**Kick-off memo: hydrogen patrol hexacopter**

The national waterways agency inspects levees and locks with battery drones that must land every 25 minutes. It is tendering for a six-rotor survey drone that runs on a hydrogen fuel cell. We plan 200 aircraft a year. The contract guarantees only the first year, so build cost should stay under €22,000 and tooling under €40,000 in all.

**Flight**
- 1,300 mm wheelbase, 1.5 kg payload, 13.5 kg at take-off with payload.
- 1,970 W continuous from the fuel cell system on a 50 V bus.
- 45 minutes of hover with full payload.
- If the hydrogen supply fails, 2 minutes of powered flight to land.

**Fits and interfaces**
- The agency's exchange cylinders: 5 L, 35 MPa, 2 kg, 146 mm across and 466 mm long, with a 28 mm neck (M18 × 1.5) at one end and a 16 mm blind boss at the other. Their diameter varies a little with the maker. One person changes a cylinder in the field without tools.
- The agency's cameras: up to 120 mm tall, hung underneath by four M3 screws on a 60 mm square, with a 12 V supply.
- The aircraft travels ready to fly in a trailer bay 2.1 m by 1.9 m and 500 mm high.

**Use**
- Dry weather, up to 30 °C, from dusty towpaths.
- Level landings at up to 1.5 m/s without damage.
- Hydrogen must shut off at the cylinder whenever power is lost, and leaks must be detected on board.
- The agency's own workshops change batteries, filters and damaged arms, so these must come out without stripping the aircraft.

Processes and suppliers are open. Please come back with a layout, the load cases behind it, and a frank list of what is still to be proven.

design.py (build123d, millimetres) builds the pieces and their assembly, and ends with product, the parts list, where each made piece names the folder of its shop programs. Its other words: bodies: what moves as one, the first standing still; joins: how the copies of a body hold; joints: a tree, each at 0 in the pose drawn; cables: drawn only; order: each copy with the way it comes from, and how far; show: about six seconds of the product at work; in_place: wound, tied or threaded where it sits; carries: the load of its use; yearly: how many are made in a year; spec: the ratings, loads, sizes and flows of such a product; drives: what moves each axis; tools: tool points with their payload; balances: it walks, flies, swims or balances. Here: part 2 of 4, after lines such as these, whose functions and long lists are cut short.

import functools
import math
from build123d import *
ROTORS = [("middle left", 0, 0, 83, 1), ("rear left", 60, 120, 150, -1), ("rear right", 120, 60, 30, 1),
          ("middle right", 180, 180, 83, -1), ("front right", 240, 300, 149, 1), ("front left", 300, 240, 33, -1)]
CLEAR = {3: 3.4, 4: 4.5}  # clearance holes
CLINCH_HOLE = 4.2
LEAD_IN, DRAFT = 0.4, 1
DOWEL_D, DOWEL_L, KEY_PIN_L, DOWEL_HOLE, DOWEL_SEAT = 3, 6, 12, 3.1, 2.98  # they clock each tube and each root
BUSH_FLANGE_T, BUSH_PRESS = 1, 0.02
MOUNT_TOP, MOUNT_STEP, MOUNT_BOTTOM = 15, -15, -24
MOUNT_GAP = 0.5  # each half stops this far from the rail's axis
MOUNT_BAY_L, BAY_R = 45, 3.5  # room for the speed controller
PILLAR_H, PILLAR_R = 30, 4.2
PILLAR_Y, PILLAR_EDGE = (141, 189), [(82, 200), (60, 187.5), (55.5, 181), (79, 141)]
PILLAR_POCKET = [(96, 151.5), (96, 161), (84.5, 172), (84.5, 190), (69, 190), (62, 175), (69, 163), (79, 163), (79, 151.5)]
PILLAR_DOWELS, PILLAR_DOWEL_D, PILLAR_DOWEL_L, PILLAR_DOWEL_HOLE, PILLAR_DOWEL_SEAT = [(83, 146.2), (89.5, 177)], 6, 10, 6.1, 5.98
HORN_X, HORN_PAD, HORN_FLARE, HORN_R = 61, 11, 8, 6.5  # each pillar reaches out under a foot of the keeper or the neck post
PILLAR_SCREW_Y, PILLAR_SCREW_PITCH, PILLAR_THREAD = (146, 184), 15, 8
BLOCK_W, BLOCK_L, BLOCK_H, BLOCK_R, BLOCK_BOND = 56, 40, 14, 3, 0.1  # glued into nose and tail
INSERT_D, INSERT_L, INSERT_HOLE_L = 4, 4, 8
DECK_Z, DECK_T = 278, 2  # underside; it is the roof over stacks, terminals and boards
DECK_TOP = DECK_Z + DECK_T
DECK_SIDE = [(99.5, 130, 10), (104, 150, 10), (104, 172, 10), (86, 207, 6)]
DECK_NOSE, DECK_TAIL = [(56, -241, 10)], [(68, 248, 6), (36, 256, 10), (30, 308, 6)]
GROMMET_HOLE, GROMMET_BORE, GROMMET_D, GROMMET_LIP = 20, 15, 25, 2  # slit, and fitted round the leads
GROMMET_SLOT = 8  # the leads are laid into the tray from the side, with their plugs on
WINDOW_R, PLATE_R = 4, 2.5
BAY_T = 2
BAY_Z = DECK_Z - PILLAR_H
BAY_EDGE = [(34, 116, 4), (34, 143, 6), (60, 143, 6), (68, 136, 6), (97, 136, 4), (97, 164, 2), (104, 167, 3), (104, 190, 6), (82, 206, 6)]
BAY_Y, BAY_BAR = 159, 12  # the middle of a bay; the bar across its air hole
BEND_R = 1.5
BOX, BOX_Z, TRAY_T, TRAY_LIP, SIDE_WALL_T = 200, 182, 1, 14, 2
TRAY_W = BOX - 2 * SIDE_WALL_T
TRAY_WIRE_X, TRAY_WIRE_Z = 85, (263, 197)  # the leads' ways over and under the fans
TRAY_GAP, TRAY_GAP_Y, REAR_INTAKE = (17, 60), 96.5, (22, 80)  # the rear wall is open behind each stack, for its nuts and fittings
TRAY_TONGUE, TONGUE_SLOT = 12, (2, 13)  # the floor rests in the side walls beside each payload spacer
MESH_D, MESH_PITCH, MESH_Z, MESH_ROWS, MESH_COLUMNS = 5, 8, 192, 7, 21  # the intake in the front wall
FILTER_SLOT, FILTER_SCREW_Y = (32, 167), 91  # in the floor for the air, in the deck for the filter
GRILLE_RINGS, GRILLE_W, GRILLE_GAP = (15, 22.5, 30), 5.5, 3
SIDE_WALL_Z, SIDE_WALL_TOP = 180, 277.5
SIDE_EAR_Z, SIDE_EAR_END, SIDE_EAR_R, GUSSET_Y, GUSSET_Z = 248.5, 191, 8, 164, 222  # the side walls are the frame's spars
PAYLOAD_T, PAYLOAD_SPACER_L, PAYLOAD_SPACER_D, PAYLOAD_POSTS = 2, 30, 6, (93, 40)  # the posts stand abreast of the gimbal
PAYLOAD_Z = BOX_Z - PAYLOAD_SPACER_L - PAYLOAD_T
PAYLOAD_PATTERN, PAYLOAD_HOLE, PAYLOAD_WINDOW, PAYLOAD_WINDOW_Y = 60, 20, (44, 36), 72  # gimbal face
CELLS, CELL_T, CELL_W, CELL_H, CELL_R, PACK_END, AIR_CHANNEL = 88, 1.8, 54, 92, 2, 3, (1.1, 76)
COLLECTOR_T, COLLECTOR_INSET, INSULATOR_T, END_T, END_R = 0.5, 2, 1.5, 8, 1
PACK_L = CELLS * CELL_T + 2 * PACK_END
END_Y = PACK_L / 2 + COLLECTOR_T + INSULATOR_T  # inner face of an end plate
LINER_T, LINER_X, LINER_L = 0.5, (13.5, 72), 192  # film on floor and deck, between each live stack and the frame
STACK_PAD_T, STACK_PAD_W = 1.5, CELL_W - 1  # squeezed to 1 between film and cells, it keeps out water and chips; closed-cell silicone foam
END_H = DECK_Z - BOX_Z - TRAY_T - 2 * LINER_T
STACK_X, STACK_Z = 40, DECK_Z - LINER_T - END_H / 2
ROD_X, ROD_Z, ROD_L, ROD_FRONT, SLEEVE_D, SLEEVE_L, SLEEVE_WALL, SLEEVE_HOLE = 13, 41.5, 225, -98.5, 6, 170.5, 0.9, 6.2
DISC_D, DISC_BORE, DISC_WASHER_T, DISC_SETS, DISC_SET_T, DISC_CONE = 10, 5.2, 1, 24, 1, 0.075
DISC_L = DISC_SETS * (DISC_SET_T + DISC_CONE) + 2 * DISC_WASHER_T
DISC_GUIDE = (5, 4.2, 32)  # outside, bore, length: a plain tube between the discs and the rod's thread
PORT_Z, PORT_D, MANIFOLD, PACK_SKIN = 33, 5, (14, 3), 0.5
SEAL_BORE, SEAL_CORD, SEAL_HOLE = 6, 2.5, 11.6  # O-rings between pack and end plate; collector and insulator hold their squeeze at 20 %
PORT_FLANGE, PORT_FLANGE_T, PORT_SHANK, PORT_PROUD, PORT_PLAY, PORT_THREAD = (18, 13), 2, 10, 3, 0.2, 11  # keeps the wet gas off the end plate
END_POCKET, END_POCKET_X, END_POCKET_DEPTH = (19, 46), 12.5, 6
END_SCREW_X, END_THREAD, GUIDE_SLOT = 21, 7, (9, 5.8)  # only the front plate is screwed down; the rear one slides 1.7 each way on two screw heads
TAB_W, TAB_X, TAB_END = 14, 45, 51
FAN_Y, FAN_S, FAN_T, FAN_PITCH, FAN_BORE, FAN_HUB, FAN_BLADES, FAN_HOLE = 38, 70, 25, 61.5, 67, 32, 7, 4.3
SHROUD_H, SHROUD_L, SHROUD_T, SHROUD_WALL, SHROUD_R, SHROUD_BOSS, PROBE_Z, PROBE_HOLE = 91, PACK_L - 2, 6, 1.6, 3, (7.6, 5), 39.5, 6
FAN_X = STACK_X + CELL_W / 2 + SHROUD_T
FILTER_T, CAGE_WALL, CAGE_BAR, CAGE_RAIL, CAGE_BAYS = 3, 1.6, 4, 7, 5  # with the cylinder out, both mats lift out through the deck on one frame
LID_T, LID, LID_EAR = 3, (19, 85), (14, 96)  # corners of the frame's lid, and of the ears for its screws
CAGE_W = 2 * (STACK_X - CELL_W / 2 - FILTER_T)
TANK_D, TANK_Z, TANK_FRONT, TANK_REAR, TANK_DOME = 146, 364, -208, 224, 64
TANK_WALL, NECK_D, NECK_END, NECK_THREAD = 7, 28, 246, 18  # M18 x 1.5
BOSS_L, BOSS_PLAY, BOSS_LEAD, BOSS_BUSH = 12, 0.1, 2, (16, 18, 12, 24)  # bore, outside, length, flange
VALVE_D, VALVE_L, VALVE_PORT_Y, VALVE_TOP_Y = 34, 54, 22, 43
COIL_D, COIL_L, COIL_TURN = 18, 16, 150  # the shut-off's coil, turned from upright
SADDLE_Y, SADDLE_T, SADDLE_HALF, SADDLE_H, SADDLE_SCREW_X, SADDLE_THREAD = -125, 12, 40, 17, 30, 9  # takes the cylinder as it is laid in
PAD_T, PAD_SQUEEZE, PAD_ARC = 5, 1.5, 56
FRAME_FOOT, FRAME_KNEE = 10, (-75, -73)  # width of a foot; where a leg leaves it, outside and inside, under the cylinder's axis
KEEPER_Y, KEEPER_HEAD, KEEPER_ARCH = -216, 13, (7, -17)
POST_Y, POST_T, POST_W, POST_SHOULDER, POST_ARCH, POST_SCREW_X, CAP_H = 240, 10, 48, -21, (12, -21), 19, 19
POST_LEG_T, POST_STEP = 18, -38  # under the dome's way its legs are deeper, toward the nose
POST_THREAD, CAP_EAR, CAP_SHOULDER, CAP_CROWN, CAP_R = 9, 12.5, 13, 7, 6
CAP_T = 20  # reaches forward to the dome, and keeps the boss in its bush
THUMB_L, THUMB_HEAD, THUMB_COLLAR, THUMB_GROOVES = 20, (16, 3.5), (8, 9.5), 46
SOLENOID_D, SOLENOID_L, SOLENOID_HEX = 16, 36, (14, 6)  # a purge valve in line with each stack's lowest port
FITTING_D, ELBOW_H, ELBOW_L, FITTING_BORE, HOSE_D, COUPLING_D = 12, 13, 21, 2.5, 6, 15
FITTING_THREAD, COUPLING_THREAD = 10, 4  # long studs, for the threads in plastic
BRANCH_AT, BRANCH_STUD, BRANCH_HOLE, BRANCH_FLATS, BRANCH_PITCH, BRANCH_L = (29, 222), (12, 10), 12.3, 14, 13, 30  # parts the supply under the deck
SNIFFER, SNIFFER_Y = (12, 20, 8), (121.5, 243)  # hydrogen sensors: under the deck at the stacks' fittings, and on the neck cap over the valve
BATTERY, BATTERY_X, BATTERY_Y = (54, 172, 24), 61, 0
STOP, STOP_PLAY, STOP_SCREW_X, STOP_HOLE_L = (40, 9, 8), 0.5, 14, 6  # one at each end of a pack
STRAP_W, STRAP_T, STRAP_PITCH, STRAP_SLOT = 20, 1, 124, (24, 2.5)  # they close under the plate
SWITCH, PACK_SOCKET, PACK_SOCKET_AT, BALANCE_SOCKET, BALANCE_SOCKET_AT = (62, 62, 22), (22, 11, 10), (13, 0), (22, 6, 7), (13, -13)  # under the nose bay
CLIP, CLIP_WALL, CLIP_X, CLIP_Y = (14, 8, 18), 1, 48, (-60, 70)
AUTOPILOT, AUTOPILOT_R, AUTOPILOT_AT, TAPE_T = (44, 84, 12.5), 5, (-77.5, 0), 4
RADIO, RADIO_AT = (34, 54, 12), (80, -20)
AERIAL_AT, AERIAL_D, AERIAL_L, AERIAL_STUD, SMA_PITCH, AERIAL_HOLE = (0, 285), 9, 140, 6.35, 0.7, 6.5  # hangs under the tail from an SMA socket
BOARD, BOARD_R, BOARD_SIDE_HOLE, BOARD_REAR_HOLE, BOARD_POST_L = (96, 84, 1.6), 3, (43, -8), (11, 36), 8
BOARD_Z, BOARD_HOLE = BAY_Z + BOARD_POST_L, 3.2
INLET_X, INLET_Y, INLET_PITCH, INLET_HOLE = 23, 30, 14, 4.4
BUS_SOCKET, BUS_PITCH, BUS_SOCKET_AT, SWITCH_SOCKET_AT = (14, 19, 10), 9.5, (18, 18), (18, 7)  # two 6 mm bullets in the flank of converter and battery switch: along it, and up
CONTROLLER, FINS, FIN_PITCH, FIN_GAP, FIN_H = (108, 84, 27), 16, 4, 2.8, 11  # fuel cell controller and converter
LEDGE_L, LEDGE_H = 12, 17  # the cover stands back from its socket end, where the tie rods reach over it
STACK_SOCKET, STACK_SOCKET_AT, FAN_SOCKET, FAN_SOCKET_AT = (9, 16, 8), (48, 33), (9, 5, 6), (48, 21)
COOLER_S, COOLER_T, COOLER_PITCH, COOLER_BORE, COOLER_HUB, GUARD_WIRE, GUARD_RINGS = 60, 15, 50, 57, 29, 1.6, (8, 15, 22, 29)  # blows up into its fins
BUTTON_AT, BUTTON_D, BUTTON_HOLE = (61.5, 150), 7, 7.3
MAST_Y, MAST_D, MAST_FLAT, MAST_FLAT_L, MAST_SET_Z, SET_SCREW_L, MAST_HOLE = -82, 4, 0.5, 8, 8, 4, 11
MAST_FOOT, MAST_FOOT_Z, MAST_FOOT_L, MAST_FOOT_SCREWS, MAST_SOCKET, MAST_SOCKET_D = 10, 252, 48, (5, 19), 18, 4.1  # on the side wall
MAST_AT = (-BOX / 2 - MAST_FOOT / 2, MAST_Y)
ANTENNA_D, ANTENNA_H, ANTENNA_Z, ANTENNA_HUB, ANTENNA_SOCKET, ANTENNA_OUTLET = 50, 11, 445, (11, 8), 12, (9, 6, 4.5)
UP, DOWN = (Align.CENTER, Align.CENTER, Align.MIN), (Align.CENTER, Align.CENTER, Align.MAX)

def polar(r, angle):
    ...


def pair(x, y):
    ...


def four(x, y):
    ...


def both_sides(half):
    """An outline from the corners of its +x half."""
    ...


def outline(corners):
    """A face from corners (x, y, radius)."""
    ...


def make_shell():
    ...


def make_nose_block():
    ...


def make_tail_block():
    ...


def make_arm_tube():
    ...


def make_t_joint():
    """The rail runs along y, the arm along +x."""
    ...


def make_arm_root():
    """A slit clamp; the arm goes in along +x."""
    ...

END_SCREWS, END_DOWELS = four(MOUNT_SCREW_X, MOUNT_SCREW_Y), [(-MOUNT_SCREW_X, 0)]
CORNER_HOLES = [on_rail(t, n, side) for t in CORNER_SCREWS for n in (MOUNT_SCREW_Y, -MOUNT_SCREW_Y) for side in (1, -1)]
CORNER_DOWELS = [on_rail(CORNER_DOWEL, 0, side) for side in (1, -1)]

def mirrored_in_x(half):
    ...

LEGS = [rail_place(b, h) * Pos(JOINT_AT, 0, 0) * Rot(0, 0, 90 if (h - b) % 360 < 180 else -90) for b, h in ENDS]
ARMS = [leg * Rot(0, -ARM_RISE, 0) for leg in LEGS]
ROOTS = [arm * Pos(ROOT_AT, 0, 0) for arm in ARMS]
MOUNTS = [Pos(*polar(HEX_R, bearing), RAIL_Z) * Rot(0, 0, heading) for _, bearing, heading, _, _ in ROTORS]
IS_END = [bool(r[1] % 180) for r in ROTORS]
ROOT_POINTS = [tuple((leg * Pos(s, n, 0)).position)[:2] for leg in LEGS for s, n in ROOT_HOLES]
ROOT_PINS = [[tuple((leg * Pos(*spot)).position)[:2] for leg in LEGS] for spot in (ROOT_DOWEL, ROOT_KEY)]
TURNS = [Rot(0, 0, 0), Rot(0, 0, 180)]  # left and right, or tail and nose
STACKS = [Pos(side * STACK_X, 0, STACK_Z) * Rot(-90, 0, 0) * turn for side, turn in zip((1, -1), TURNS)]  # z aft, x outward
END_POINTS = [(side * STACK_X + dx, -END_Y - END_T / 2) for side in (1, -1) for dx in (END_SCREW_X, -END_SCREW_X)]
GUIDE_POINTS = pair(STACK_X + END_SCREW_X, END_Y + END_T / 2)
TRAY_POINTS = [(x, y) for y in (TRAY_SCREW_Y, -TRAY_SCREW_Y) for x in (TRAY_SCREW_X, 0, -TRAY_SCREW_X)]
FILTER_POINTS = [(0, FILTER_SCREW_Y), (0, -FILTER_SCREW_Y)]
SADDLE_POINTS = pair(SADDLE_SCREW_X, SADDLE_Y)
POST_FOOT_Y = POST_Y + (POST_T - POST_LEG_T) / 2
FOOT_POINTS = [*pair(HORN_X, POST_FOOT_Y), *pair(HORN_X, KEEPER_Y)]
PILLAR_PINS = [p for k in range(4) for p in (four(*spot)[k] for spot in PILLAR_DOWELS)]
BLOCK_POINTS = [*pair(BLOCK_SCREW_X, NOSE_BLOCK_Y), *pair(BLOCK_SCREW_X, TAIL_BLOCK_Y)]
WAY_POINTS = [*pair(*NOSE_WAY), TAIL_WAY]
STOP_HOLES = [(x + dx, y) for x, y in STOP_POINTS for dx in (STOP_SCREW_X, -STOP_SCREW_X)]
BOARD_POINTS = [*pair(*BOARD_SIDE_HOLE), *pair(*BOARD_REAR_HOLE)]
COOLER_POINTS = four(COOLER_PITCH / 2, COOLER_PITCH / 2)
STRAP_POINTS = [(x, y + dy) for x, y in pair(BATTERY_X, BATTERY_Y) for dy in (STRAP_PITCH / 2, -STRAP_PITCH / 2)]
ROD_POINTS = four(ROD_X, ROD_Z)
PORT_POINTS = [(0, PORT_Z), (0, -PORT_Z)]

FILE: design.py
# ================================================================ centre frame
def make_deck():
    with BuildPart() as deck:
        with BuildSketch(Plane.XY.offset(DECK_Z)):
            add(outline(both_sides([*DECK_NOSE, *((x, -y, r) for x, y, r in reversed(DECK_SIDE)), *DECK_SIDE, *DECK_TAIL])))
            with Locations(*GUIDE_POINTS):
                SlotOverall(*GUIDE_SLOT, rotation=90, mode=Mode.SUBTRACT)
            RectangleRounded(*FILTER_SLOT, PLATE_R, mode=Mode.SUBTRACT)
            for d, points in ((CLEAR[4], ROOT_POINTS + SADDLE_POINTS + FOOT_POINTS), (CLEAR[3], END_POINTS + TRAY_POINTS + BLOCK_POINTS), (CLINCH_HOLE, FILTER_POINTS),
                              (DOWEL_HOLE, sum(ROOT_PINS, [])), (PILLAR_DOWEL_HOLE, PILLAR_PINS), (GROMMET_HOLE, WAY_POINTS), (AERIAL_HOLE, [AERIAL_AT]), (BRANCH_HOLE, [BRANCH_AT])):
                with Locations(*points):
                    Circle(d / 2, mode=Mode.SUBTRACT)
        extrude(amount=DECK_T)
    return deck.part


PILLAR_HOLES = [p for p in ROOT_POINTS if min(p) > 0]
PILLAR_X = BOX / 2 - SIDE_WALL_T
PILLAR_SCREWS = [(y, z) for y in PILLAR_SCREW_Y for z in (PILLAR_SCREW_PITCH / 2, -PILLAR_SCREW_PITCH / 2)]
NOSE_HORN, TAIL_HORN = (-KEEPER_Y, POST_T), (POST_FOOT_Y, POST_LEG_T)  # middle and length of the foot that it carries


def pillar_outline(horn):
    y, length = horn
    back, crotch, heel, front = PILLAR_EDGE
    near, far, outside = y - length / 2, y + length / 2, HORN_X + HORN_PAD / 2
    reach = [(*crotch, HORN_R), (crotch[0], near - HORN_FLARE, HORN_R), (outside, near, PILLAR_R), (outside, far, END_R), (heel[0], far, END_R)]
    return outline([*((PILLAR_X, y, END_R) for y in PILLAR_Y), (*back, PILLAR_R), *reach, (*heel, PILLAR_R), (*front, PILLAR_R)])


def pillar_pocket():
    """Leaves a boss round each root screw, and a lug round each dowel and pair of side screws."""
    return outline([(*p, PILLAR_R) for p in PILLAR_POCKET])


def pillar(horn):
    """Drawn for the rear left corner, about its middle plane; turned over, it suits the other hand."""
    with BuildPart() as block:
        with BuildSketch():
            add(pillar_outline(horn))
            add(pillar_pocket(), mode=Mode.SUBTRACT)
            with Locations(*PILLAR_HOLES, (HORN_X, horn[0])):
                Circle(CLEAR[4] / 2, mode=Mode.SUBTRACT)
            with Locations(*PILLAR_DOWELS):
                Circle(PILLAR_DOWEL_SEAT / 2, mode=Mode.SUBTRACT)
        extrude(amount=PILLAR_H / 2, both=True)
        with Locations(Plane.YZ.offset(PILLAR_X)), Locations(*PILLAR_SCREWS):
            Hole(2, PILLAR_THREAD)
    return block.part


def make_pillar():
    return pillar(NOSE_HORN)


def make_tail_pillar():
    return pillar(TAIL_HORN)


def make_bay_plate():
    """Drawn at the tail, about its middle plane. It ties two pillars together, and carries a unit on each face."""
    with BuildPart() as plate:
        with BuildSketch():
            add(outline(both_sides(BAY_EDGE)))
            with Locations((0, BAY_Y)):
                Circle(COOLER_BORE / 2, mode=Mode.SUBTRACT)
                Rectangle(COOLER_S, BAY_BAR)
            with Locations(*[p for p in ROOT_POINTS if p[1] > 0]):
                Circle(CLEAR[4] / 2, mode=Mode.SUBTRACT)
            with Locations(*PILLAR_PINS[:4]):
                Circle(PILLAR_DOWEL_HOLE / 2, mode=Mode.SUBTRACT)
            with Locations(*[(x, BAY_Y - y) for x, y in BOARD_POINTS + COOLER_POINTS]):
                Circle(CLEAR[3] / 2, mode=Mode.SUBTRACT)
            with Locations(BUTTON_AT):
                Circle(BUTTON_HOLE / 2, mode=Mode.SUBTRACT)
        extrude(amount=BAY_T / 2, both=True)
    return plate.part


MESH_POINTS = [((k - (MESH_COLUMNS - 1 - row % 2) / 2) * MESH_PITCH, MESH_Z + row * polar(MESH_PITCH, 60)[1])
               for row in range(MESH_ROWS) for k in range(MESH_COLUMNS - row % 2)]


def lead_ways(heights):
    """A grommet's hole at each side of a wall, open to its edge; the side wall shuts it."""
    with BuildSketch() as ways:
        for z in heights:
            with Locations(*pair(TRAY_WIRE_X, z)):
                Circle(GROMMET_HOLE / 2)
            with Locations(*pair(TRAY_WIRE_X + GROMMET_HOLE / 2, z)):
                Rectangle(GROMMET_HOLE, GROMMET_SLOT)
    return ways.sketch


def make_cell_tray():
    y, t, out = BOX / 2, TRAY_T, BEND_R + TRAY_T
    section = both_sides([(y, BOX_Z, out), (y, DECK_Z - t, BEND_R), (y + TRAY_LIP, DECK_Z - t, 0), (y + TRAY_LIP, DECK_Z, 0)])
    inside = [(y - t, DECK_Z, out), (y - t, BOX_Z + t, BEND_R), (t - y, BOX_Z + t, BEND_R), (t - y, DECK_Z, out)]
    with BuildPart() as tray:
        extrude(Plane.YZ * outline(section[:4] + inside + section[4:]), amount=TRAY_W / 2, both=True)
        with Locations(*[(x, y, BOX_Z) for x, y in four(TRAY_W / 2, PAYLOAD_POSTS[1])]):
            Box(2 * SIDE_WALL_T, TRAY_TONGUE, TRAY_T, align=UP)
        with BuildSketch(Plane.XZ):  # front wall
            with Locations(*MESH_POINTS):
                Circle(MESH_D / 2)
            add(lead_ways(TRAY_WIRE_Z[:1]))
        extrude(amount=BOX, mode=Mode.SUBTRACT)
        with BuildSketch(Plane.XZ):  # rear wall
            with Locations((0, STACK_Z)):
                RectangleRounded(*REAR_INTAKE, WINDOW_R)
            add(lead_ways(TRAY_WIRE_Z))
        extrude(amount=-BOX, mode=Mode.SUBTRACT)
        with BuildSketch():
            RectangleRounded(*FILTER_SLOT, PLATE_R)
            with Locations(*pair(sum(TRAY_GAP) / 2, TRAY_GAP_Y)):
                Rectangle(TRAY_GAP[1] - TRAY_GAP[0], BOX, align=(Align.CENTER, Align.MIN))
            with Locations(*GUIDE_POINTS):
                SlotOverall(*GUIDE_SLOT, rotation=90)
            with Locations(*END_POINTS, *four(*PAYLOAD_POSTS)):
                Circle(CLEAR[3] / 2)
            with Locations(*TRAY_POINTS):
                Circle(CLINCH_HOLE / 2)
        extrude(amount=DECK_TOP, mode=Mode.SUBTRACT)
    return tray.part


FAN_SCREWS = four(FAN_PITCH / 2, FAN_Y + FAN_PITCH / 2)  # down the stack, along it
PILLAR_Z = DECK_Z - PILLAR_H / 2
EAR_SCREWS = [(STACK_Z - PILLAR_Z + z, way * y) for way in (1, -1) for y, z in PILLAR_SCREWS]
FOOT_SCREWS = [(STACK_Z - MAST_FOOT_Z - z, -MAST_Y) for z in MAST_FOOT_SCREWS]


def make_side_wall():
    """Fan guard and spar in one. Lies flat: x down the aircraft's side from the stack's middle, y along it."""
    top, ear, gusset, floor, foot = (STACK_Z - z for z in (SIDE_WALL_TOP, SIDE_EAR_Z, GUSSET_Z, BOX_Z, SIDE_WALL_Z))
    with BuildPart() as wall:
        with BuildSketch():
            add(mirrored_in_x([(foot, BOX / 2, PLATE_R), (gusset, BOX / 2, SIDE_EAR_R), (ear, GUSSET_Y, SIDE_EAR_R), (ear, SIDE_EAR_END, PLATE_R), (top, SIDE_EAR_END, PLATE_R)]))
            for y in (FAN_Y, -FAN_Y):
                for r in GRILLE_RINGS:
                    spoke = math.degrees((GRILLE_W + GRILLE_GAP) / 2 / r)
                    for k in range(4):
                        SlotArc(Edge.make_circle(r, Plane((0, y, 0)), 90 * k + spoke, 90 * (k + 1) - spoke), GRILLE_W, mode=Mode.SUBTRACT)
            with Locations((floor, PAYLOAD_POSTS[1]), (floor, -PAYLOAD_POSTS[1])):
                Rectangle(*TONGUE_SLOT, align=(Align.MAX, Align.CENTER), mode=Mode.SUBTRACT)
            with Locations(*EAR_SCREWS):
                Circle(CLEAR[4] / 2, mode=Mode.SUBTRACT)
            with Locations(*FAN_SCREWS, *FOOT_SCREWS):
                Circle(CLEAR[3] / 2, mode=Mode.SUBTRACT)
        extrude(amount=SIDE_WALL_T)
    return wall.part


def make_payload_plate():
    with BuildPart() as plate:
        with BuildSketch():
            RectangleRounded(BOX, BOX, PLATE_R)
            Circle(PAYLOAD_HOLE / 2, mode=Mode.SUBTRACT)
            with Locations((0, PAYLOAD_WINDOW_Y), (0, -PAYLOAD_WINDOW_Y)):
                RectangleRounded(*PAYLOAD_WINDOW, WINDOW_R, mode=Mode.SUBTRACT)
            with Locations(*STRAP_POINTS), Locations(*pair((BATTERY[0] + STRAP_SLOT[1]) / 2, 0)):
                SlotOverall(*STRAP_SLOT, rotation=90, mode=Mode.SUBTRACT)
            with Locations(*four(*PAYLOAD_POSTS), *four(PAYLOAD_PATTERN / 2, PAYLOAD_PATTERN / 2), *STOP_HOLES):
                Circle(CLEAR[3] / 2, mode=Mode.SUBTRACT)
        extrude(amount=PAYLOAD_T)
    return plate.part


def make_battery_stop():
    with BuildPart() as stop:
        with BuildSketch():
            RectangleRounded(*STOP[:2], BLOCK_R)
        extrude(amount=STOP[2])
        chamfer(stop.edges().group_by(Axis.Z)[-1], 1)
        with Locations(*pair(STOP_SCREW_X, 0)):
            Cylinder(INSERT_D / 2, STOP_HOLE_L, align=UP, mode=Mode.SUBTRACT)
    return stop.part


# ================================================================ fuel cell; the layers lie in the xy plane, x outward
def rod_notches():
    with BuildSketch() as notches, Locations(*four(ROD_X, ROD_Z + SLEEVE_HOLE)):
        SlotCenterToCenter(2 * SLEEVE_HOLE, SLEEVE_HOLE, rotation=90)
    return notches.sketch


def make_cell_pack():
    """Hydrogen enters and leaves at the rear."""
    inside, duct = PACK_L / 2 - PACK_SKIN, PACK_END - 2 * PACK_SKIN
    with BuildPart() as pack:
        with BuildSketch():
            RectangleRounded(CELL_W, CELL_H, CELL_R)
            add(rod_notches(), mode=Mode.SUBTRACT)
        extrude(amount=PACK_L / 2, both=True)
        with BuildSketch(Plane.YZ), GridLocations(0, CELL_T, 1, CELLS):
            Rectangle(AIR_CHANNEL[1], AIR_CHANNEL[0])
        extrude(amount=CELL_W, both=True, mode=Mode.SUBTRACT)
        with Locations((0, ROD_Z), (0, -ROD_Z)):
            Box(*MANIFOLD, 2 * inside, mode=Mode.SUBTRACT)
        with Locations((0, 0, -inside)):
            Box(MANIFOLD[0], 2 * ROD_Z, duct, align=UP, mode=Mode.SUBTRACT)
        with Locations(*[(0, way * (PORT_Z + ROD_Z) / 2, inside) for way in (1, -1)]):
            Box(MANIFOLD[0], ROD_Z - PORT_Z + MANIFOLD[1], duct, align=DOWN, mode=Mode.SUBTRACT)
        with Locations((0, 0, PACK_L / 2)), Locations(*PORT_POINTS):
            Hole(PORT_D / 2, PACK_SKIN + duct)
    return pack.part


def make_collector():
    """Stands back from the insulator's edges; its tab lies beside the fans, under the deck."""
    x, y = CELL_W / 2 - COLLECTOR_INSET, CELL_H / 2 - COLLECTOR_INSET
    with BuildPart() as collector:
        with BuildSketch():
            add(mirrored_in_x([(TAB_END, TAB_W / 2, CELL_R), (x, TAB_W / 2, CELL_R), (x, y, CELL_R), (-x, y, CELL_R)]))
            add(rod_notches(), mode=Mode.SUBTRACT)
            with Locations(*PORT_POINTS):
                Circle(SEAL_HOLE / 2, mode=Mode.SUBTRACT)
            with Locations((TAB_X, 0)):
                Circle(CLEAR[4] / 2, mode=Mode.SUBTRACT)
        extrude(amount=COLLECTOR_T / 2, both=True)
    return collector.part


def make_insulator():
    with BuildPart() as insulator:
        with BuildSketch():
            RectangleRounded(CELL_W, END_H - 1, CELL_R)
            with Locations(*ROD_POINTS):
                Circle(SLEEVE_HOLE / 2, mode=Mode.SUBTRACT)
            with Locations(*PORT_POINTS):
                Circle(SEAL_HOLE / 2, mode=Mode.SUBTRACT)
        extrude(amount=INSULATOR_T)
    return insulator.part


def make_stack_liner():
    """Drawn for the left stack, about its middle plane; turned over, it suits the right one. Both end plates stand on it."""
    with BuildPart() as liner:
        with BuildSketch():
            with Locations((sum(LINER_X) / 2, 0)):
                RectangleRounded(LINER_X[1] - LINER_X[0], LINER_L, CELL_R)
            with Locations(*END_POINTS[:2]):
                Circle(CLEAR[3] / 2, mode=Mode.SUBTRACT)
            with Locations(GUIDE_POINTS[0]):
                SlotOverall(*GUIDE_SLOT, rotation=90, mode=Mode.SUBTRACT)
        extrude(amount=LINER_T / 2, both=True)
    return liner.part


def make_stack_pad():
    with BuildPart() as pad:
        with BuildSketch():
            RectangleRounded(STACK_PAD_W, PACK_L, CELL_R)
        extrude(amount=STACK_PAD_T)
    return pad.part


def make_port_insert():
    """Its flange takes the O-ring, and can't turn in the end plate; the fitting screws into its other end."""
    with BuildPart() as insert:
        with BuildSketch():
            SlotOverall(*PORT_FLANGE)
        extrude(amount=PORT_FLANGE_T)
        Cylinder(PORT_SHANK / 2, END_T + PORT_PROUD, align=UP)
        Hole(PORT_D / 2)
    return insert.part


def make_port_seal():
    with BuildPart() as seal:
        Torus((SEAL_BORE + SEAL_CORD) / 2, SEAL_CORD / 2)
    return seal.part


END_THREADS = four(END_SCREW_X, END_H / 2)


def make_front_plate():
    with BuildPart() as plate:
        with BuildSketch():
            RectangleRounded(CELL_W, END_H, END_R)
            with Locations(*ROD_POINTS):
                Circle(CLEAR[4] / 2, mode=Mode.SUBTRACT)
        extrude(amount=END_T)
        with BuildSketch(Plane.XY.offset(END_T)), Locations(*pair(END_POCKET_X, 0)):
            RectangleRounded(*END_POCKET, BAY_R)
        extrude(amount=-END_POCKET_DEPTH, mode=Mode.SUBTRACT)
        for x, y in END_THREADS:
            with Locations(Plane((x, y, END_T / 2), z_dir=(0, y, 0))):
                Hole(1.5, END_THREAD)
    return plate.part


def port_pocket():
    with BuildSketch() as pocket:
        SlotOverall(*(size + PORT_PLAY for size in PORT_FLANGE))
    return pocket.sketch


def make_end_plate():
    """The rear plate is the front one with seats for the two port inserts; it slides on the rods' sleeves."""
    with BuildPart() as plate:
        add(make_front_plate())
        with Locations(*ROD_POINTS):
            Hole(SLEEVE_HOLE / 2)
        with Locations(*PORT_POINTS):
            Hole((PORT_SHANK + PORT_PLAY) / 2)
        with BuildSketch(), Locations(*PORT_POINTS):
            add(port_pocket())
        extrude(amount=PORT_FLANGE_T, mode=Mode.SUBTRACT)
    return plate.part


def make_disc_springs():
    """As fitted: nested pairs, turned by turns, between two washers; the guide ends at the outer one."""
    with BuildPart() as springs:
        with BuildSketch(Plane.XZ):
            for k in range(DISC_SETS):
                z, (inner, outer) = DISC_WASHER_T + k * (DISC_SET_T + DISC_CONE), (DISC_CONE, 0)[::-1 if k % 2 else 1]
                Polygon((DISC_BORE / 2, z + inner), (DISC_D / 2, z + outer), (DISC_D / 2, z + outer + DISC_SET_T), (DISC_BORE / 2, z + inner + DISC_SET_T), align=None)
        revolve(axis=Axis.Z)
        Cylinder(DISC_D / 2 - 0.4, DISC_L, align=UP)
        with Locations((0, 0, 0), (0, 0, DISC_L - DISC_WASHER_T)):
            Cylinder(DISC_D / 2, DISC_WASHER_T, align=UP)
        Cylinder(DISC_BORE / 2, DISC_L - DISC_WASHER_T, align=UP, mode=Mode.SUBTRACT)
        Hole(DISC_GUIDE[1] / 2)
    return springs.part


def make_spring_guide():
    outside, bore, length = DISC_GUIDE
    with BuildPart() as guide:
        Cylinder(outside / 2, length, align=DOWN)
        Hole(bore / 2)
    return guide.part


def make_rod_sleeve():
    with BuildPart() as sleeve:
        Cylinder(SLEEVE_D / 2, SLEEVE_L, align=UP)
        Hole(SLEEVE_D / 2 - SLEEVE_WALL)
    return sleeve.part


def make_shroud():
    """Leads the air from the face of a stack to its two fans, which stand on z = 0. It is fast to them and the side wall only."""
    boss_d, boss_h = SHROUD_BOSS
    with BuildPart() as shroud:
        with BuildSketch(Plane.XY.offset(-SHROUD_T)):
            RectangleRounded(SHROUD_H, SHROUD_L, SHROUD_R)
        extrude(amount=SHROUD_T, taper=DRAFT)
        with BuildSketch(Plane.XY.offset(-SHROUD_T)):
            RectangleRounded(SHROUD_H - 2 * SHROUD_WALL, SHROUD_L - 2 * SHROUD_WALL, SHROUD_R - SHROUD_WALL)
        extrude(amount=SHROUD_T - SHROUD_WALL, taper=DRAFT, mode=Mode.SUBTRACT)
        with Locations(*FAN_SCREWS):
            Cone(boss_d / 2 - boss_h * math.tan(math.radians(DRAFT)), boss_d / 2, boss_h, align=DOWN)
            Cone(INSERT_D / 2 - 0.05, INSERT_D / 2, boss_h, align=DOWN, mode=Mode.SUBTRACT)
        with Locations((0, FAN_Y), (0, -FAN_Y)):
            Hole(FAN_BORE / 2)
        with Locations((PROBE_Z, 0)):  # for the thermistor's lead
            Hole(PROBE_HOLE / 2)
    return shroud.part


def make_air_filter():
    with BuildPart() as mat:
        with BuildSketch():
            RectangleRounded(CELL_H, PACK_L, CELL_R)
        extrude(amount=FILTER_T)
    return mat.part


def make_filter_frame():
    """Hangs from its lid between the stacks, with a mat on each side; air enters from the belly and by both ends. Drawn upside down: the deck's top is z = 0."""
    height, pitch = DECK_TOP - STACK_Z + CELL_H / 2, (PACK_L - CAGE_BAR) / CAGE_BAYS
    room, half, top = CAGE_W / 2 - CAGE_WALL, (pitch - CAGE_BAR) / 2, height - CAGE_RAIL
    window = outline(both_sides([(half, height - CELL_H + CAGE_RAIL, WINDOW_R), (half, top - half + CAGE_BAR, 0), (CAGE_BAR, top, 0)]))
    with BuildPart() as frame:
        with BuildSketch():
            for x, y in (LID, LID_EAR):
                RectangleRounded(2 * x, 2 * y, PLATE_R)
            with Locations(*FILTER_POINTS):
                Circle(CLEAR[3] / 2, mode=Mode.SUBTRACT)
        extrude(amount=-LID_T)
        with BuildSketch(Plane.XZ):
            Rectangle(CAGE_W, height, align=(Align.CENTER, Align.MIN))
            add(outline(both_sides([(room, 0, 0), (room, height - CAGE_WALL - room + CAGE_BAR, 0), (CAGE_BAR, height - CAGE_WALL, 0)])), mode=Mode.SUBTRACT)
        extrude(amount=PACK_L / 2, both=True)
        with BuildSketch(Plane.YZ), GridLocations(pitch, 0, CAGE_BAYS, 1):
            add(window)
        extrude(amount=CAGE_W, both=True, mode=Mode.SUBTRACT)
        with BuildSketch(), GridLocations(0, pitch, 1, CAGE_BAYS):
            Rectangle(2 * room, pitch - CAGE_BAR)
        extrude(amount=height, mode=Mode.SUBTRACT)
    return frame.part


def fan_frame(side, depth, pitch, bore, hub):
    """Blows toward +z."""
    with BuildPart() as frame:
        with BuildSketch():
            RectangleRounded(side, side, 4)
            Circle(bore / 2, mode=Mode.SUBTRACT)
            with Locations(*four(pitch / 2, pitch / 2)):
                Circle(FAN_HOLE / 2, mode=Mode.SUBTRACT)
        extrude(amount=depth)
        with BuildSketch(Plane.XY.offset(depth)):  # motor base and struts
            Circle(hub / 2)
            Rectangle(bore + 1, 3)
            Rectangle(3, bore + 1)
        extrude(amount=-3)
        with Locations((0, 0, depth)):
            Cylinder(4, depth - 6, align=DOWN)
    return frame.part


def fan_rotor(depth, bore, hub):
    with BuildPart() as blade:
        for r, lean, chord in ((hub / 2 - 2, 55, 0.6 * depth), (bore / 2 - 2.5, 40, depth - 1)):
            with BuildSketch(Plane.YZ.offset(r)), Locations((0, depth / 2 - 1.2)):
                Rectangle(chord, 1.2, rotation=lean)
        loft()
    with BuildPart() as rotor:
        with Locations((0, 0, 1)):
            Cylinder(hub / 2, depth - 4.2, align=UP)
        with PolarLocations(0, FAN_BLADES):
            add(blade.part)
        with Locations((0, 0, depth)):
            Hole(4.03, depth - 5.9)
    return rotor.part


def make_fan_frame():
    return fan_frame(FAN_S, FAN_T, FAN_PITCH, FAN_BORE, FAN_HUB)


def make_fan_rotor():
    return fan_rotor(FAN_T, FAN_BORE, FAN_HUB)


def make_cooler_frame():
    return fan_frame(COOLER_S, COOLER_T, COOLER_PITCH, COOLER_BORE, COOLER_HUB)


def make_cooler_rotor():
    return fan_rotor(COOLER_T, COOLER_BORE, COOLER_HUB)


def make_fan_guard():
    with BuildPart() as guard:
        with BuildSketch():
            for r in reversed(GUARD_RINGS):
                Circle(r + GUARD_WIRE / 2)
                Circle(r - GUARD_WIRE / 2, mode=Mode.SUBTRACT)
            for turn in (45, -45):
                Rectangle(COOLER_PITCH * math.sqrt(2), GUARD_WIRE, rotation=turn)
            with Locations(*COOLER_POINTS):
                Circle(CLEAR[3] / 2 + GUARD_WIRE)
                Circle(CLEAR[3] / 2, mode=Mode.SUBTRACT)
        extrude(amount=-GUARD_WIRE)
    return guard.part

# ================================================================ cylinder, its seat and the gas line
def make_cylinder():
    """Aluminium liner in a carbon wrap; its axis is y."""
    front, rear = TANK_FRONT + TANK_DOME, TANK_REAR - TANK_DOME
    with BuildPart() as tank:
        for wall, neck, mode in ((0, NECK_D, Mode.ADD), (TANK_WALL, NECK_THREAD, Mode.SUBTRACT)):
            r = TANK_D / 2 - wall
            with BuildSketch():
                with Locations((0, front), (0, rear)):
                    Ellipse(r, TANK_DOME - wall)
                with Locations((0, front)):
                    Rectangle(2 * r, rear - front, align=(Align.CENTER, Align.MIN))
                Rectangle(neck, NECK_END, align=(Align.CENTER, Align.MIN))
                split(bisect_by=Plane.YZ)
            revolve(axis=Axis.Y, mode=mode)
        with BuildSketch(Plane.XZ.offset(-TANK_FRONT - BOSS_LEAD)):
            Circle((BOSS_BUSH[0] - BOSS_PLAY) / 2)
        extrude(amount=BOSS_L + BOSS_LEAD)
        chamfer(tank.edges().group_by(Axis.Y)[0], BOSS_LEAD)
    return tank.part


VALVE_FLAT = VALVE_D / 2 - 1
COIL = Pos(0, VALVE_PORT_Y, 0) * Rot(0, COIL_TURN, 0) * Pos(0, 0, VALVE_FLAT)


def make_cylinder_valve():
    """Regulator behind a solenoid shut-off: fill port on top, pressure sensor at the side, thermal relief at the end, coil and outlet relief below. The neck's face is y = 0."""
    with BuildPart() as valve:
        with BuildSketch(Plane.XZ):
            Circle(NECK_THREAD / 2)
        extrude(amount=18)
        with BuildSketch(Plane.XZ):
            RegularPolygon(VALVE_FLAT, 6, major_radius=False, rotation=30)
        extrude(amount=-VALVE_PORT_Y - 10)
        with BuildSketch(Plane.XZ):
            Circle(VALVE_FLAT - 2)
        extrude(amount=-VALVE_L)
        chamfer(valve.edges().group_by(Axis.Y)[-1], 2)
        with Locations((0, VALVE_TOP_Y, 0)):
            Cylinder(6, 15, align=UP)
        with BuildSketch(Plane.XY.offset(15)), Locations((0, VALVE_TOP_Y)):
            RegularPolygon(9, 6)
        extrude(amount=6)
        with Locations((0, VALVE_TOP_Y, 0)):
            Cylinder(5, VALVE_FLAT + 8, align=DOWN)
        with BuildSketch(Plane.XZ.offset(-VALVE_L)):
            RegularPolygon(7, 6)
        extrude(amount=-6)
        with BuildSketch(Plane.YZ), Locations((VALVE_PORT_Y - 2, -2)):
            RegularPolygon(8, 6)
        extrude(amount=-VALVE_FLAT - 8)
        with Locations(COIL):
            Cylinder(COIL_D / 2, COIL_L, align=UP)
        with Locations(Plane((VALVE_FLAT, VALVE_PORT_Y, 0), z_dir=(1, 0, 0))):
            CounterBoreHole(1.25, PORT_D / 2, 6, VALVE_FLAT + 1)
        with BuildSketch(Plane.XZ.offset(18)):
            Circle(1.25)
        extrude(amount=-VALVE_PORT_Y - 19, mode=Mode.SUBTRACT)
    return valve.part


SADDLE_R = TANK_D / 2 + PAD_T - PAD_SQUEEZE
FOOT = DECK_TOP - TANK_Z  # the deck, seen from the cylinder's axis


def make_saddle():
    """Lies flat, with the cylinder's axis at the origin and y up."""
    with BuildPart() as saddle:
        with BuildSketch():
            add(outline(both_sides([(SADDLE_HALF, FOOT, END_R), (SADDLE_HALF, FOOT + SADDLE_H, END_R)])))
            Circle(SADDLE_R, mode=Mode.SUBTRACT)
        extrude(amount=SADDLE_T / 2, both=True)
        for x, y in pair(SADDLE_SCREW_X, FOOT):
            with Locations(Plane((x, y, 0), z_dir=(0, -1, 0))):
                Hole(2, SADDLE_THREAD)
    return saddle.part


def make_saddle_pad():
    with BuildPart() as pad:
        with BuildSketch(Plane.XZ.rotated((0, 0, -90 - PAD_ARC / 2))), Locations((SADDLE_R - PAD_T / 2, 0)):
            Rectangle(PAD_T, SADDLE_T)
        revolve(axis=Axis.Z, revolution_arc=PAD_ARC)
    return pad.part


def a_frame(head, arch):
    """Two legs from the feet up to a head, given by the corners of its +x half; the cylinder's axis is the origin."""
    outside, inside = HORN_X + FRAME_FOOT / 2, HORN_X - FRAME_FOOT / 2
    return outline(both_sides([(*arch, HORN_R), (inside, FRAME_KNEE[1], HORN_R), (inside, FOOT, END_R), (outside, FOOT, END_R), (outside, FRAME_KNEE[0], PILLAR_R), *head]))


def keeper_outline():
    return a_frame([(KEEPER_HEAD, -KEEPER_HEAD, HORN_R), (KEEPER_HEAD, KEEPER_HEAD, KEEPER_HEAD - 1)], KEEPER_ARCH)


def make_keeper():
    """Rings the boss on the cylinder's nose."""
    with BuildPart() as keeper:
        with BuildSketch():
            add(keeper_outline())
            Circle((BOSS_BUSH[1] - BUSH_PRESS) / 2, mode=Mode.SUBTRACT)
        extrude(amount=POST_T / 2, both=True)
        for x, y in pair(HORN_X, FOOT):
            with Locations(Plane((x, y, 0), z_dir=(0, -1, 0))):
                Hole(2, POST_THREAD)
    return keeper.part


def post_outline():
    with BuildSketch() as shape:
        add(a_frame([(POST_W / 2, POST_SHOULDER, HORN_R), (POST_W / 2, -MOUNT_GAP, END_R)], POST_ARCH))
        Circle(NECK_D / 2, mode=Mode.SUBTRACT)
    return shape.sketch


def make_neck_post():
    """Its +z face looks forward; the middle of its head is z = 0."""
    with BuildPart() as post:
        extrude(Pos(0, 0, -POST_T / 2) * post_outline(), amount=POST_LEG_T)
        with Locations((0, POST_STEP, POST_T / 2)):
            Box(2 * HORN_X, -FOOT, POST_LEG_T, align=(Align.CENTER, Align.MIN, Align.MIN), mode=Mode.SUBTRACT)
        for side in (1, -1):
            with Locations(Plane((side * HORN_X, FOOT, POST_Y - POST_FOOT_Y), z_dir=(0, -1, 0))):
                Hole(2, POST_THREAD)
            with Locations(Plane((side * POST_SCREW_X, -MOUNT_GAP, 0), z_dir=(0, 1, 0))):
                Hole(2, POST_THREAD)
    return post.part


def make_neck_cap():
    with BuildPart() as cap:
        with BuildSketch(Plane.XY.offset(-POST_T / 2)):
            add(outline(both_sides([(POST_W / 2, MOUNT_GAP, END_R), (POST_W / 2, CAP_EAR, END_R), (CAP_SHOULDER, CAP_EAR, BAY_R), (CAP_CROWN, CAP_H, CAP_R)])))
            Circle(NECK_D / 2, mode=Mode.SUBTRACT)
        extrude(amount=CAP_T)
        for x in (POST_SCREW_X, -POST_SCREW_X):
            with Locations(Plane((x, CAP_EAR, 0), z_dir=(0, 1, 0))):
                Hole(CLEAR[4] / 2)
    return cap.part


def make_solenoid_valve():
    """Its inlet is the stud under z = 0; the gas runs straight through the coil."""
    flats, hex_h = SOLENOID_HEX
    with BuildPart() as valve:
        with Locations((0, 0, hex_h)):
            Cylinder(SOLENOID_D / 2, SOLENOID_L - hex_h, align=UP)
        chamfer(valve.edges().group_by(Axis.Z)[-1], 1)
        with BuildSketch():
            RegularPolygon(flats / 2, 6, major_radius=False)
        extrude(amount=hex_h)
        Cylinder(PORT_D / 2, FITTING_THREAD, align=DOWN)
        with Locations((0, 0, SOLENOID_L)):
            CounterBoreHole(FITTING_BORE / 2, PORT_D / 2, PORT_THREAD)
    return valve.part


def push_in(sides, stud=FITTING_THREAD):
    """A swivel fitting on a stud; a hose goes in from +x, from -x or from both."""
    back = ELBOW_L if -1 in sides else FITTING_D / 2
    with BuildPart() as fitting:
        with BuildSketch(Plane.YZ.offset(-back)), Locations((0, ELBOW_H)):
            Circle(FITTING_D / 2)
        extrude(amount=ELBOW_L + back)
        chamfer(fitting.edges().filter_by(GeomType.CIRCLE), 1)
        Cylinder(3.8, ELBOW_H, align=UP)
        with BuildSketch():
            RegularPolygon(4, 6, major_radius=False)
        extrude(amount=4)
        Cylinder(PORT_D / 2, stud, align=DOWN)
        with Locations((0, 0, ELBOW_H)):
            Cylinder(FITTING_BORE / 2, 2 * ELBOW_H, align=DOWN, mode=Mode.SUBTRACT)
        for side in sides:
            with Locations(Plane((side * ELBOW_L, 0, ELBOW_H), z_dir=(side, 0, 0))):
                CounterBoreHole(1.5, HOSE_D / 2 + 0.1, ELBOW_L - 4, ELBOW_L + 2)
    return fitting.part


def make_elbow_fitting():
    return push_in([1])


def make_tee_fitting():
    return push_in([1, -1])


def make_branch_fitting():
    """One hose goes in from above, through its stud, and two from below; the deck's underside is z = 0."""
    (stud_d, stud_l), outlets = BRANCH_STUD, pair(BRANCH_PITCH / 2, 0)
    with BuildPart() as branch:
        with BuildSketch(Plane.XY.offset(-4)):
            SlotCenterToCenter(BRANCH_PITCH, FITTING_D)
        extrude(amount=4 - BRANCH_L)
        chamfer(branch.edges().group_by(Axis.Z)[0], 1)
        with BuildSketch():
            RegularPolygon(BRANCH_FLATS / 2, 6, major_radius=False)
        extrude(amount=-4)
        Cylinder(stud_d / 2, stud_l, align=UP)
        with Locations((0, 0, -8)):
            Box(BRANCH_PITCH, 3, 3, mode=Mode.SUBTRACT)
        with Locations((0, 0, stud_l)):
            CounterBoreHole(1.5, HOSE_D / 2 + 0.1, stud_l + 4, stud_l + 8)
        with Locations(Plane.XY.offset(-BRANCH_L).reverse()), Locations(*outlets):
            CounterBoreHole(1.5, HOSE_D / 2 + 0.1, ELBOW_L - 4, BRANCH_L - 7)
    return branch.part


def make_quick_coupling():
    """An elbow whose sleeve frees it from the plug in the valve; both halves then shut."""
    with BuildPart() as coupling:
        add(push_in([1], COUPLING_THREAD))
        with BuildSketch(Plane.XY.offset(1.5)):
            Circle(COUPLING_D / 2)
            Circle(PORT_D / 2, mode=Mode.SUBTRACT)
        extrude(amount=5)
    return coupling.part


# ================================================================ electrics
def case(size, corner=3):
    with BuildPart() as unit:
        with BuildSketch():
            RectangleRounded(size[0], size[1], corner)
        extrude(amount=size[2])
        chamfer(unit.edges().group_by(Axis.Z)[-1], 1)
    return unit.part


def make_battery():
    return case(BATTERY)


def make_battery_switch():
    """Hangs by its top face; each pack's power plug and balance plug go in from below, the board's at the side."""
    with BuildPart() as unit:
        add(case(SWITCH))
        for size, spot in ((PACK_SOCKET, PACK_SOCKET_AT), (BALANCE_SOCKET, BALANCE_SOCKET_AT)):
            with Locations(*pair(*spot)):
                Box(*size, align=UP, mode=Mode.SUBTRACT)
        with Locations((-SWITCH[0] / 2, *SWITCH_SOCKET_AT)):
            Box(*BUS_SOCKET, align=(Align.MIN, Align.CENTER, Align.CENTER), mode=Mode.SUBTRACT)
        with Locations((0, 0, SWITCH[2])), Locations(*COOLER_POINTS):
            Hole(1.5, 6)
    return unit.part


def make_leak_sensor():
    with BuildPart() as unit:
        add(case(SNIFFER))
        with Locations(Plane((0, SNIFFER[1] / 2, SNIFFER[2] / 2), z_dir=(0, 1, 0))):
            Hole(2.5, 1.5)
    return unit.part


def make_aerial():
    """A dipole on its bulkhead socket; the deck's underside is z = 0."""
    with BuildPart() as aerial:
        Cylinder(AERIAL_D / 2, AERIAL_L, align=DOWN)
        fillet(aerial.edges().group_by(Axis.Z)[0], 3)
        with BuildSketch():
            RegularPolygon(AERIAL_D / 2 + 0.5, 6, major_radius=False)
        extrude(amount=-8)
        Cylinder(AERIAL_STUD / 2, DECK_T + 6, align=UP)
    return aerial.part


def make_lead_clip():
    with BuildPart() as clip:
        with BuildSketch(Plane.XZ), Locations((0, CLIP[2] / 2)):
            RectangleRounded(CLIP[0], CLIP[2], 2 * CLIP_WALL)
            RectangleRounded(CLIP[0] - 2 * CLIP_WALL, CLIP[2] - 2 * CLIP_WALL, CLIP_WALL, mode=Mode.SUBTRACT)
        extrude(amount=CLIP[1] / 2, both=True)
    return clip.part


def make_flight_controller():
    return case(AUTOPILOT, AUTOPILOT_R)


def make_radio():
    return case(RADIO)


def make_controller_pad():
    with BuildPart() as pad:
        with BuildSketch():
            RectangleRounded(*AUTOPILOT[:2], AUTOPILOT_R)
        extrude(amount=TAPE_T)
    return pad.part


def make_battery_strap():
    """Round a battery and the payload plate, whose top is z = 0."""
    with BuildPart() as strap:
        with BuildSketch(Plane.XZ), Locations((0, (BATTERY[2] - PAYLOAD_T) / 2)):
            RectangleRounded(BATTERY[0] + 2 * STRAP_T, BATTERY[2] + PAYLOAD_T + 2 * STRAP_T, STRAP_T)
            Rectangle(BATTERY[0], BATTERY[2] + PAYLOAD_T, mode=Mode.SUBTRACT)
        extrude(amount=STRAP_W / 2, both=True)
    return strap.part


def make_power_board():
    with BuildPart() as board:
        with BuildSketch():
            RectangleRounded(BOARD[0], BOARD[1], BOARD_R)
            with Locations(*BOARD_POINTS):
                Circle(BOARD_HOLE / 2, mode=Mode.SUBTRACT)
            with Locations((0, INLET_Y)), Locations(*four(INLET_X, INLET_PITCH / 2)):
                Circle(INLET_HOLE / 2, mode=Mode.SUBTRACT)
        extrude(amount=BOARD[2])
    return board.part


def make_cell_controller():
    """Its fins look down at the fan, and are open at both ends; +y is toward the stacks."""
    with BuildPart() as unit:
        add(case(CONTROLLER))
        with Locations((0, CONTROLLER[1] / 2, LEDGE_H)):
            Box(CONTROLLER[0], 2 * LEDGE_L, CONTROLLER[2], align=UP, mode=Mode.SUBTRACT)
        with Locations((-CONTROLLER[0] / 2, *BUS_SOCKET_AT)):
            Box(*BUS_SOCKET, align=(Align.MIN, Align.CENTER, Align.CENTER), mode=Mode.SUBTRACT)
        with GridLocations(FIN_PITCH, 0, FINS, 1):
            Box(FIN_GAP, CONTROLLER[1], FIN_H, align=UP, mode=Mode.SUBTRACT)
        with Locations(*BOARD_POINTS, *COOLER_POINTS):
            Cylinder(3.3, FIN_H, align=UP)
            Cylinder(1.5, 9, align=UP, mode=Mode.SUBTRACT)
        for size, spot in ((STACK_SOCKET, STACK_SOCKET_AT), (FAN_SOCKET, FAN_SOCKET_AT)):
            with Locations(*pair(*spot)):
                Box(*size, align=UP, mode=Mode.SUBTRACT)
    return unit.part


def make_button():
    with BuildPart() as button:
        with Locations((0, 0, -BAY_T)):
            Cylinder(4.75, 10, align=DOWN)
            Cylinder(BUTTON_D / 2, BAY_T + 3, align=UP)
        Cylinder(2, 6, align=UP)
    return button.part


def panel_nut(d, flats):
    with BuildPart() as nut:
        with BuildSketch():
            RegularPolygon(flats / 2, 6, major_radius=False)
            Circle(d / 2, mode=Mode.SUBTRACT)
        extrude(amount=2)
    return nut.part


def make_ring_terminal():
    """The lead leaves toward +x."""
    with BuildPart() as terminal:
        with BuildSketch():
            Circle(4.5)
            Rectangle(10, 5, align=(Align.MIN, Align.CENTER))
            Circle(2.15, mode=Mode.SUBTRACT)
        extrude(amount=1)
        with BuildSketch(Plane.YZ.offset(7)), Locations((0, 3)):
            Circle(3)
        extrude(amount=7)
    return terminal.part


MAST_Z = MAST_FOOT_Z + MAST_FOOT_L - MAST_SOCKET
MAST_L = ANTENNA_Z - ANTENNA_HUB[1] + ANTENNA_SOCKET - MAST_Z


def make_mast_foot():
    """Its +x face lies on the side wall."""
    socket = MAST_FOOT_L - MAST_SOCKET
    with BuildPart() as foot:
        Box(MAST_FOOT, MAST_FOOT, MAST_FOOT_L, align=UP)
        with Locations((0, 0, MAST_FOOT_L)):
            Hole(MAST_SOCKET_D / 2, MAST_SOCKET)
        with Locations((0, 0, socket)):  # the drill's point
            Cone(0, MAST_SOCKET_D / 2, 0.3 * MAST_SOCKET_D, align=DOWN, mode=Mode.SUBTRACT)
        with Locations(Plane.YZ.offset(MAST_FOOT / 2)), Locations(*[(0, z) for z in (*MAST_FOOT_SCREWS, socket + MAST_SET_Z)]):
            Hole(1.5)
    return foot.part


def make_mast():
    with BuildPart() as mast:
        Cylinder(MAST_D / 2, MAST_L, align=UP)
        with Locations(*[(-MAST_D / 2, 0, z) for z in (MAST_SET_Z, MAST_L - MAST_SET_Z)]):
            Box(2 * MAST_FLAT, MAST_D, MAST_FLAT_L, mode=Mode.SUBTRACT)
    return mast.part


ANTENNA_SET_Z = ANTENNA_SOCKET - ANTENNA_HUB[1] - MAST_SET_Z


def make_antenna():
    """Its lead plugs into the outlet on the rim, which points to the nose."""
    hub_d, hub_h = ANTENNA_HUB
    with BuildPart() as antenna:
        Cylinder(ANTENNA_D / 2, ANTENNA_H, align=UP)
        fillet(antenna.edges().group_by(Axis.Z)[-1], 2.5)
        chamfer(antenna.edges().group_by(Axis.Z)[0], 3)
        Cylinder(hub_d / 2, hub_h, align=DOWN)
        with Locations((0, 2 - ANTENNA_D / 2)):
            Box(*ANTENNA_OUTLET, align=UP)
        with Locations((0, 0, -hub_h)):
            Cylinder(MAST_SOCKET_D / 2, ANTENNA_SOCKET, align=UP, mode=Mode.SUBTRACT)
        with BuildSketch(Plane.YZ), Locations((0, ANTENNA_SET_Z)):
            Circle(1.5)
        extrude(amount=-hub_d, mode=Mode.SUBTRACT)
    return antenna.part


# ================================================================ standard parts
@functools.cache
def cap_screw(d, length):
    head, key = {3: (5.5, 2.5), 4: (7, 3)}[d]
    with BuildPart() as screw:
        Cylinder(head / 2, d, align=UP)
        Cylinder(d / 2, length, align=DOWN)
        with BuildSketch(Plane.XY.offset(d)):
            RegularPolygon(key / 2, 6, major_radius=False)
        extrude(amount=-0.55 * d, mode=Mode.SUBTRACT)
    return screw.part


@functools.cache
def button_screw(d, length):
    head, high, key = 1.9 * d, 0.55 * d, {3: 2, 4: 2.5}[d]
    with BuildPart() as screw:
        with BuildSketch(Plane.XZ):
            with BuildLine():
                Polyline((0.4 * d, high), (0, high), (0, -length), (d / 2, -length), (d / 2, 0), (head / 2, 0), (head / 2, 0.15 * high))
                RadiusArc((head / 2, 0.15 * high), (0.4 * d, high), -d)
            make_face()
        revolve(axis=Axis.Z)
        with BuildSketch(Plane.XY.offset(high)):
            RegularPolygon(key / 2, 6, major_radius=False)
        extrude(amount=-0.6 * high, mode=Mode.SUBTRACT)
    return screw.part


def make_set_screw():
    """M3 x 4, flat point; its top face is z = 0."""
    with BuildPart() as screw:
        Cylinder(1.5, SET_SCREW_L, align=DOWN)
        chamfer(screw.edges().group_by(Axis.Z)[0], 0.4)
        with BuildSketch():
            RegularPolygon(0.75, 6, major_radius=False)
        extrude(amount=-1.5, mode=Mode.SUBTRACT)
    return screw.part


def make_thumb_screw():
    (head_d, head_t), (collar_d, height) = THUMB_HEAD, THUMB_COLLAR
    with BuildPart() as screw:
        with Locations((0, 0, height - head_t / 2)):
            Cylinder(head_d / 2, head_t)
            with PolarLocations(head_d / 2, THUMB_GROOVES):
                Box(0.6, 0.6, head_t, rotation=(0, 0, 45), mode=Mode.SUBTRACT)
        Cylinder(collar_d / 2, height, align=UP)
        Cylinder(2, THUMB_L, align=DOWN)
    return screw.part


@functools.cache
def lock_nut(d):
    flats = {3: 5.5, 4: 7}[d]
    with BuildPart() as nut:
        with BuildSketch():
            RegularPolygon(flats / 2, 6, major_radius=False)
        extrude(amount=0.8 * d)
        Cylinder(0.46 * flats, d + 1, align=UP)
        Hole(d / 2)
    return nut.part


def make_clinch_nut():
    with BuildPart() as nut:
        Cylinder(3.15, 1.5, align=UP)
        Cylinder(CLINCH_HOLE / 2, 0.9, align=DOWN)
        Hole(1.5)
    return nut.part


def grommet(panel):
    with BuildPart() as ring:
        with Locations((0, 0, GROMMET_LIP / 2), (0, 0, -panel - GROMMET_LIP / 2)):
            Cylinder(GROMMET_D / 2, GROMMET_LIP)
        fillet(ring.edges().filter_by(GeomType.CIRCLE), 0.4 * GROMMET_LIP)
        Cylinder(GROMMET_HOLE / 2, panel, align=DOWN)
        Hole(GROMMET_BORE / 2)
    return ring.part


def spacer(outside, bore, length, align=UP):
    with BuildPart() as sleeve:
        Cylinder(outside / 2, length, align=align)
        if bore:
            Hole(bore / 2)
    return sleeve.part


# ================================================================ where the small parts sit
FLIP = Rot(180, 0, 0)  # a screw that goes in from below
FLAT = Rot(90, 0, 0)  # a piece drawn flat, stood across the aircraft
TANK = Pos(0, 0, TANK_Z)
VALVE = TANK * Pos(0, NECK_END, 0)
SADDLE, POST, KEEPER = (TANK * Pos(0, y, 0) * FLAT for y in (SADDLE_Y, POST_Y, KEEPER_Y))
TAIL_BAY, NOSE_BAY = (turn * Pos(0, BAY_Y, 0) * Rot(0, 0, 180) for turn in TURNS)  # +y toward the stacks
COOLER = TAIL_BAY * Pos(0, 0, BAY_Z - BAY_T - COOLER_T)
SWITCH_Z = BAY_Z - BAY_T - SWITCH[2]
BUTTONS = [turn * Pos(*BUTTON_AT, BAY_Z - BAY_T) * FLIP for turn in TURNS]  # power, stop
PILLARS = [Pos(0, 0, PILLAR_Z) * Rot(0 if leg.position.Y > 0 else 180, 0 if leg.position.X > 0 else 180, 0) for leg in LEGS]
SIDES = [turn * Pos(FAN_X, 0, STACK_Z) * Rot(0, 90, 0) for turn in TURNS]  # z outward from the fans' inner face
STACK_ENDS = [stack * end for stack in STACKS for end in (Pos(), FLIP)]  # rear and front of each, z outward
TABS = [end * Pos(TAB_X, 0, PACK_L / 2 + COLLECTOR_T) for end in STACK_ENDS]
TERMINALS = [Plane(tuple(tab.position), (0, 0, -1), (0, tab.position.Y, 0)).location for tab in TABS]  # their leads hang down
GROMMETS = [Pos(x, way * BOX / 2, z) * Rot(-90 * way, 0, 0) for way, heights in ((1, TRAY_WIRE_Z), (-1, TRAY_WIRE_Z[:1])) for z in heights for x in (TRAY_WIRE_X, -TRAY_WIRE_X)]
SET_SCREWS = [Pos(MAST_AT[0] + MAST_FLAT - MAST_D / 2 - SET_SCREW_L, MAST_Y, MAST_Z + z) * Rot(0, -90, 0) for z in (MAST_SET_Z, MAST_L - MAST_SET_Z)]
MOUNT_SCREWS = [[m * Pos(x, y, MOUNT_STEP) * FLIP for x, y in (END_SCREWS if end else CORNER_HOLES)] for m, end in zip(MOUNTS, IS_END)]
DOWELS = [[m * Pos(x, y, MOUNT_TOP - DOWEL_L) for x, y in (END_DOWELS if end else CORNER_DOWELS)] for m, end in zip(MOUNTS, IS_END)]


def port(at, out, hose):
    """A fitting screwed into a face that looks along out."""
    return Plane(tuple(at), hose, out).location


# Gas enters each stack at the top, and water drains with it through the stack's own purge valve at the bottom; both valves blow into one vent hose.
PORT_Y = END_Y + END_T + PORT_PROUD
PURGES = [port((x, PORT_Y, STACK_Z - PORT_Z), (0, 1, 0), (1, 0, 0)) for x in (STACK_X, -STACK_X)]
INLETS = [port((x, PORT_Y, STACK_Z + PORT_Z), (0, 1, 0), (0, 0, -1)) for x in (STACK_X, -STACK_X)]
OUTLETS = [purge * Pos(0, 0, SOLENOID_L) * Rot(0, 0, 180) for purge in PURGES]  # an elbow on the left, a tee on the right
BRANCH = Pos(*BRANCH_AT, DECK_Z)
SNIFFERS = [Pos(0, SNIFFER_Y[0], DECK_Z) * FLIP * Rot(0, 0, 90), Pos(0, SNIFFER_Y[1], TANK_Z + CAP_H)]
LINERS = [Pos(0, 0, STACK_Z + way * (END_H + LINER_T) / 2) * Rot(0, turn, 0) for way in (-1, 1) for turn in (0, 180)]  # on the floor, under the deck
STACK_PADS = [Pos(x, 0, STACK_Z + way * END_H / 2) * Rot(90 + 90 * way, 0, 0) for way in (-1, 1) for x in (STACK_X, -STACK_X)]
COUPLING = port((VALVE * Pos(VALVE_FLAT, VALVE_PORT_Y, 0)).position, (1, 0, 0), (0, -1, 0))


def below(points, z):
    return [Pos(x, y, z) * FLIP for x, y in points]


def above(points, z):
    return [Pos(x, y, z) for x, y in points]


def copies(piece, places):
    return [place * piece for place in places]


def where(places, flags, wanted=True):
    return [place for place, flag in zip(places, flags) if flag == wanted]


if __name__ == "__main__":
    turning = [r[4] for r in ROTORS]
    assembly = Compound(children=[
        Pos() * make_cell_tray(),  # Cell tray-1
        Pos() * make_deck(),  # Deck-1
        *copies(make_bay_plate(), [turn * Pos(0, 0, BAY_Z - BAY_T / 2) for turn in TURNS]),  # Bay plate
        *copies(make_pillar(), PILLARS[2:]),  # Pillar
        *copies(make_tail_pillar(), PILLARS[:2]),  # Tail pillar
        *copies(make_side_wall(), [side * Pos(0, 0, FAN_T) for side in SIDES]),  # Side wall
        Pos(0, 0, PAYLOAD_Z) * make_payload_plate(),  # Payload plate-1
        Pos() * make_shell(),  # Shell-1
        Pos() * make_nose_block(),  # Nose block-1
        Pos() * make_tail_block(),  # Tail block-1
        *copies(make_arm_root(), ROOTS),  # Arm root
        *copies(make_arm_tube(), ARMS),  # Arm tube
        *copies(make_t_joint(), ARMS),  # T-joint
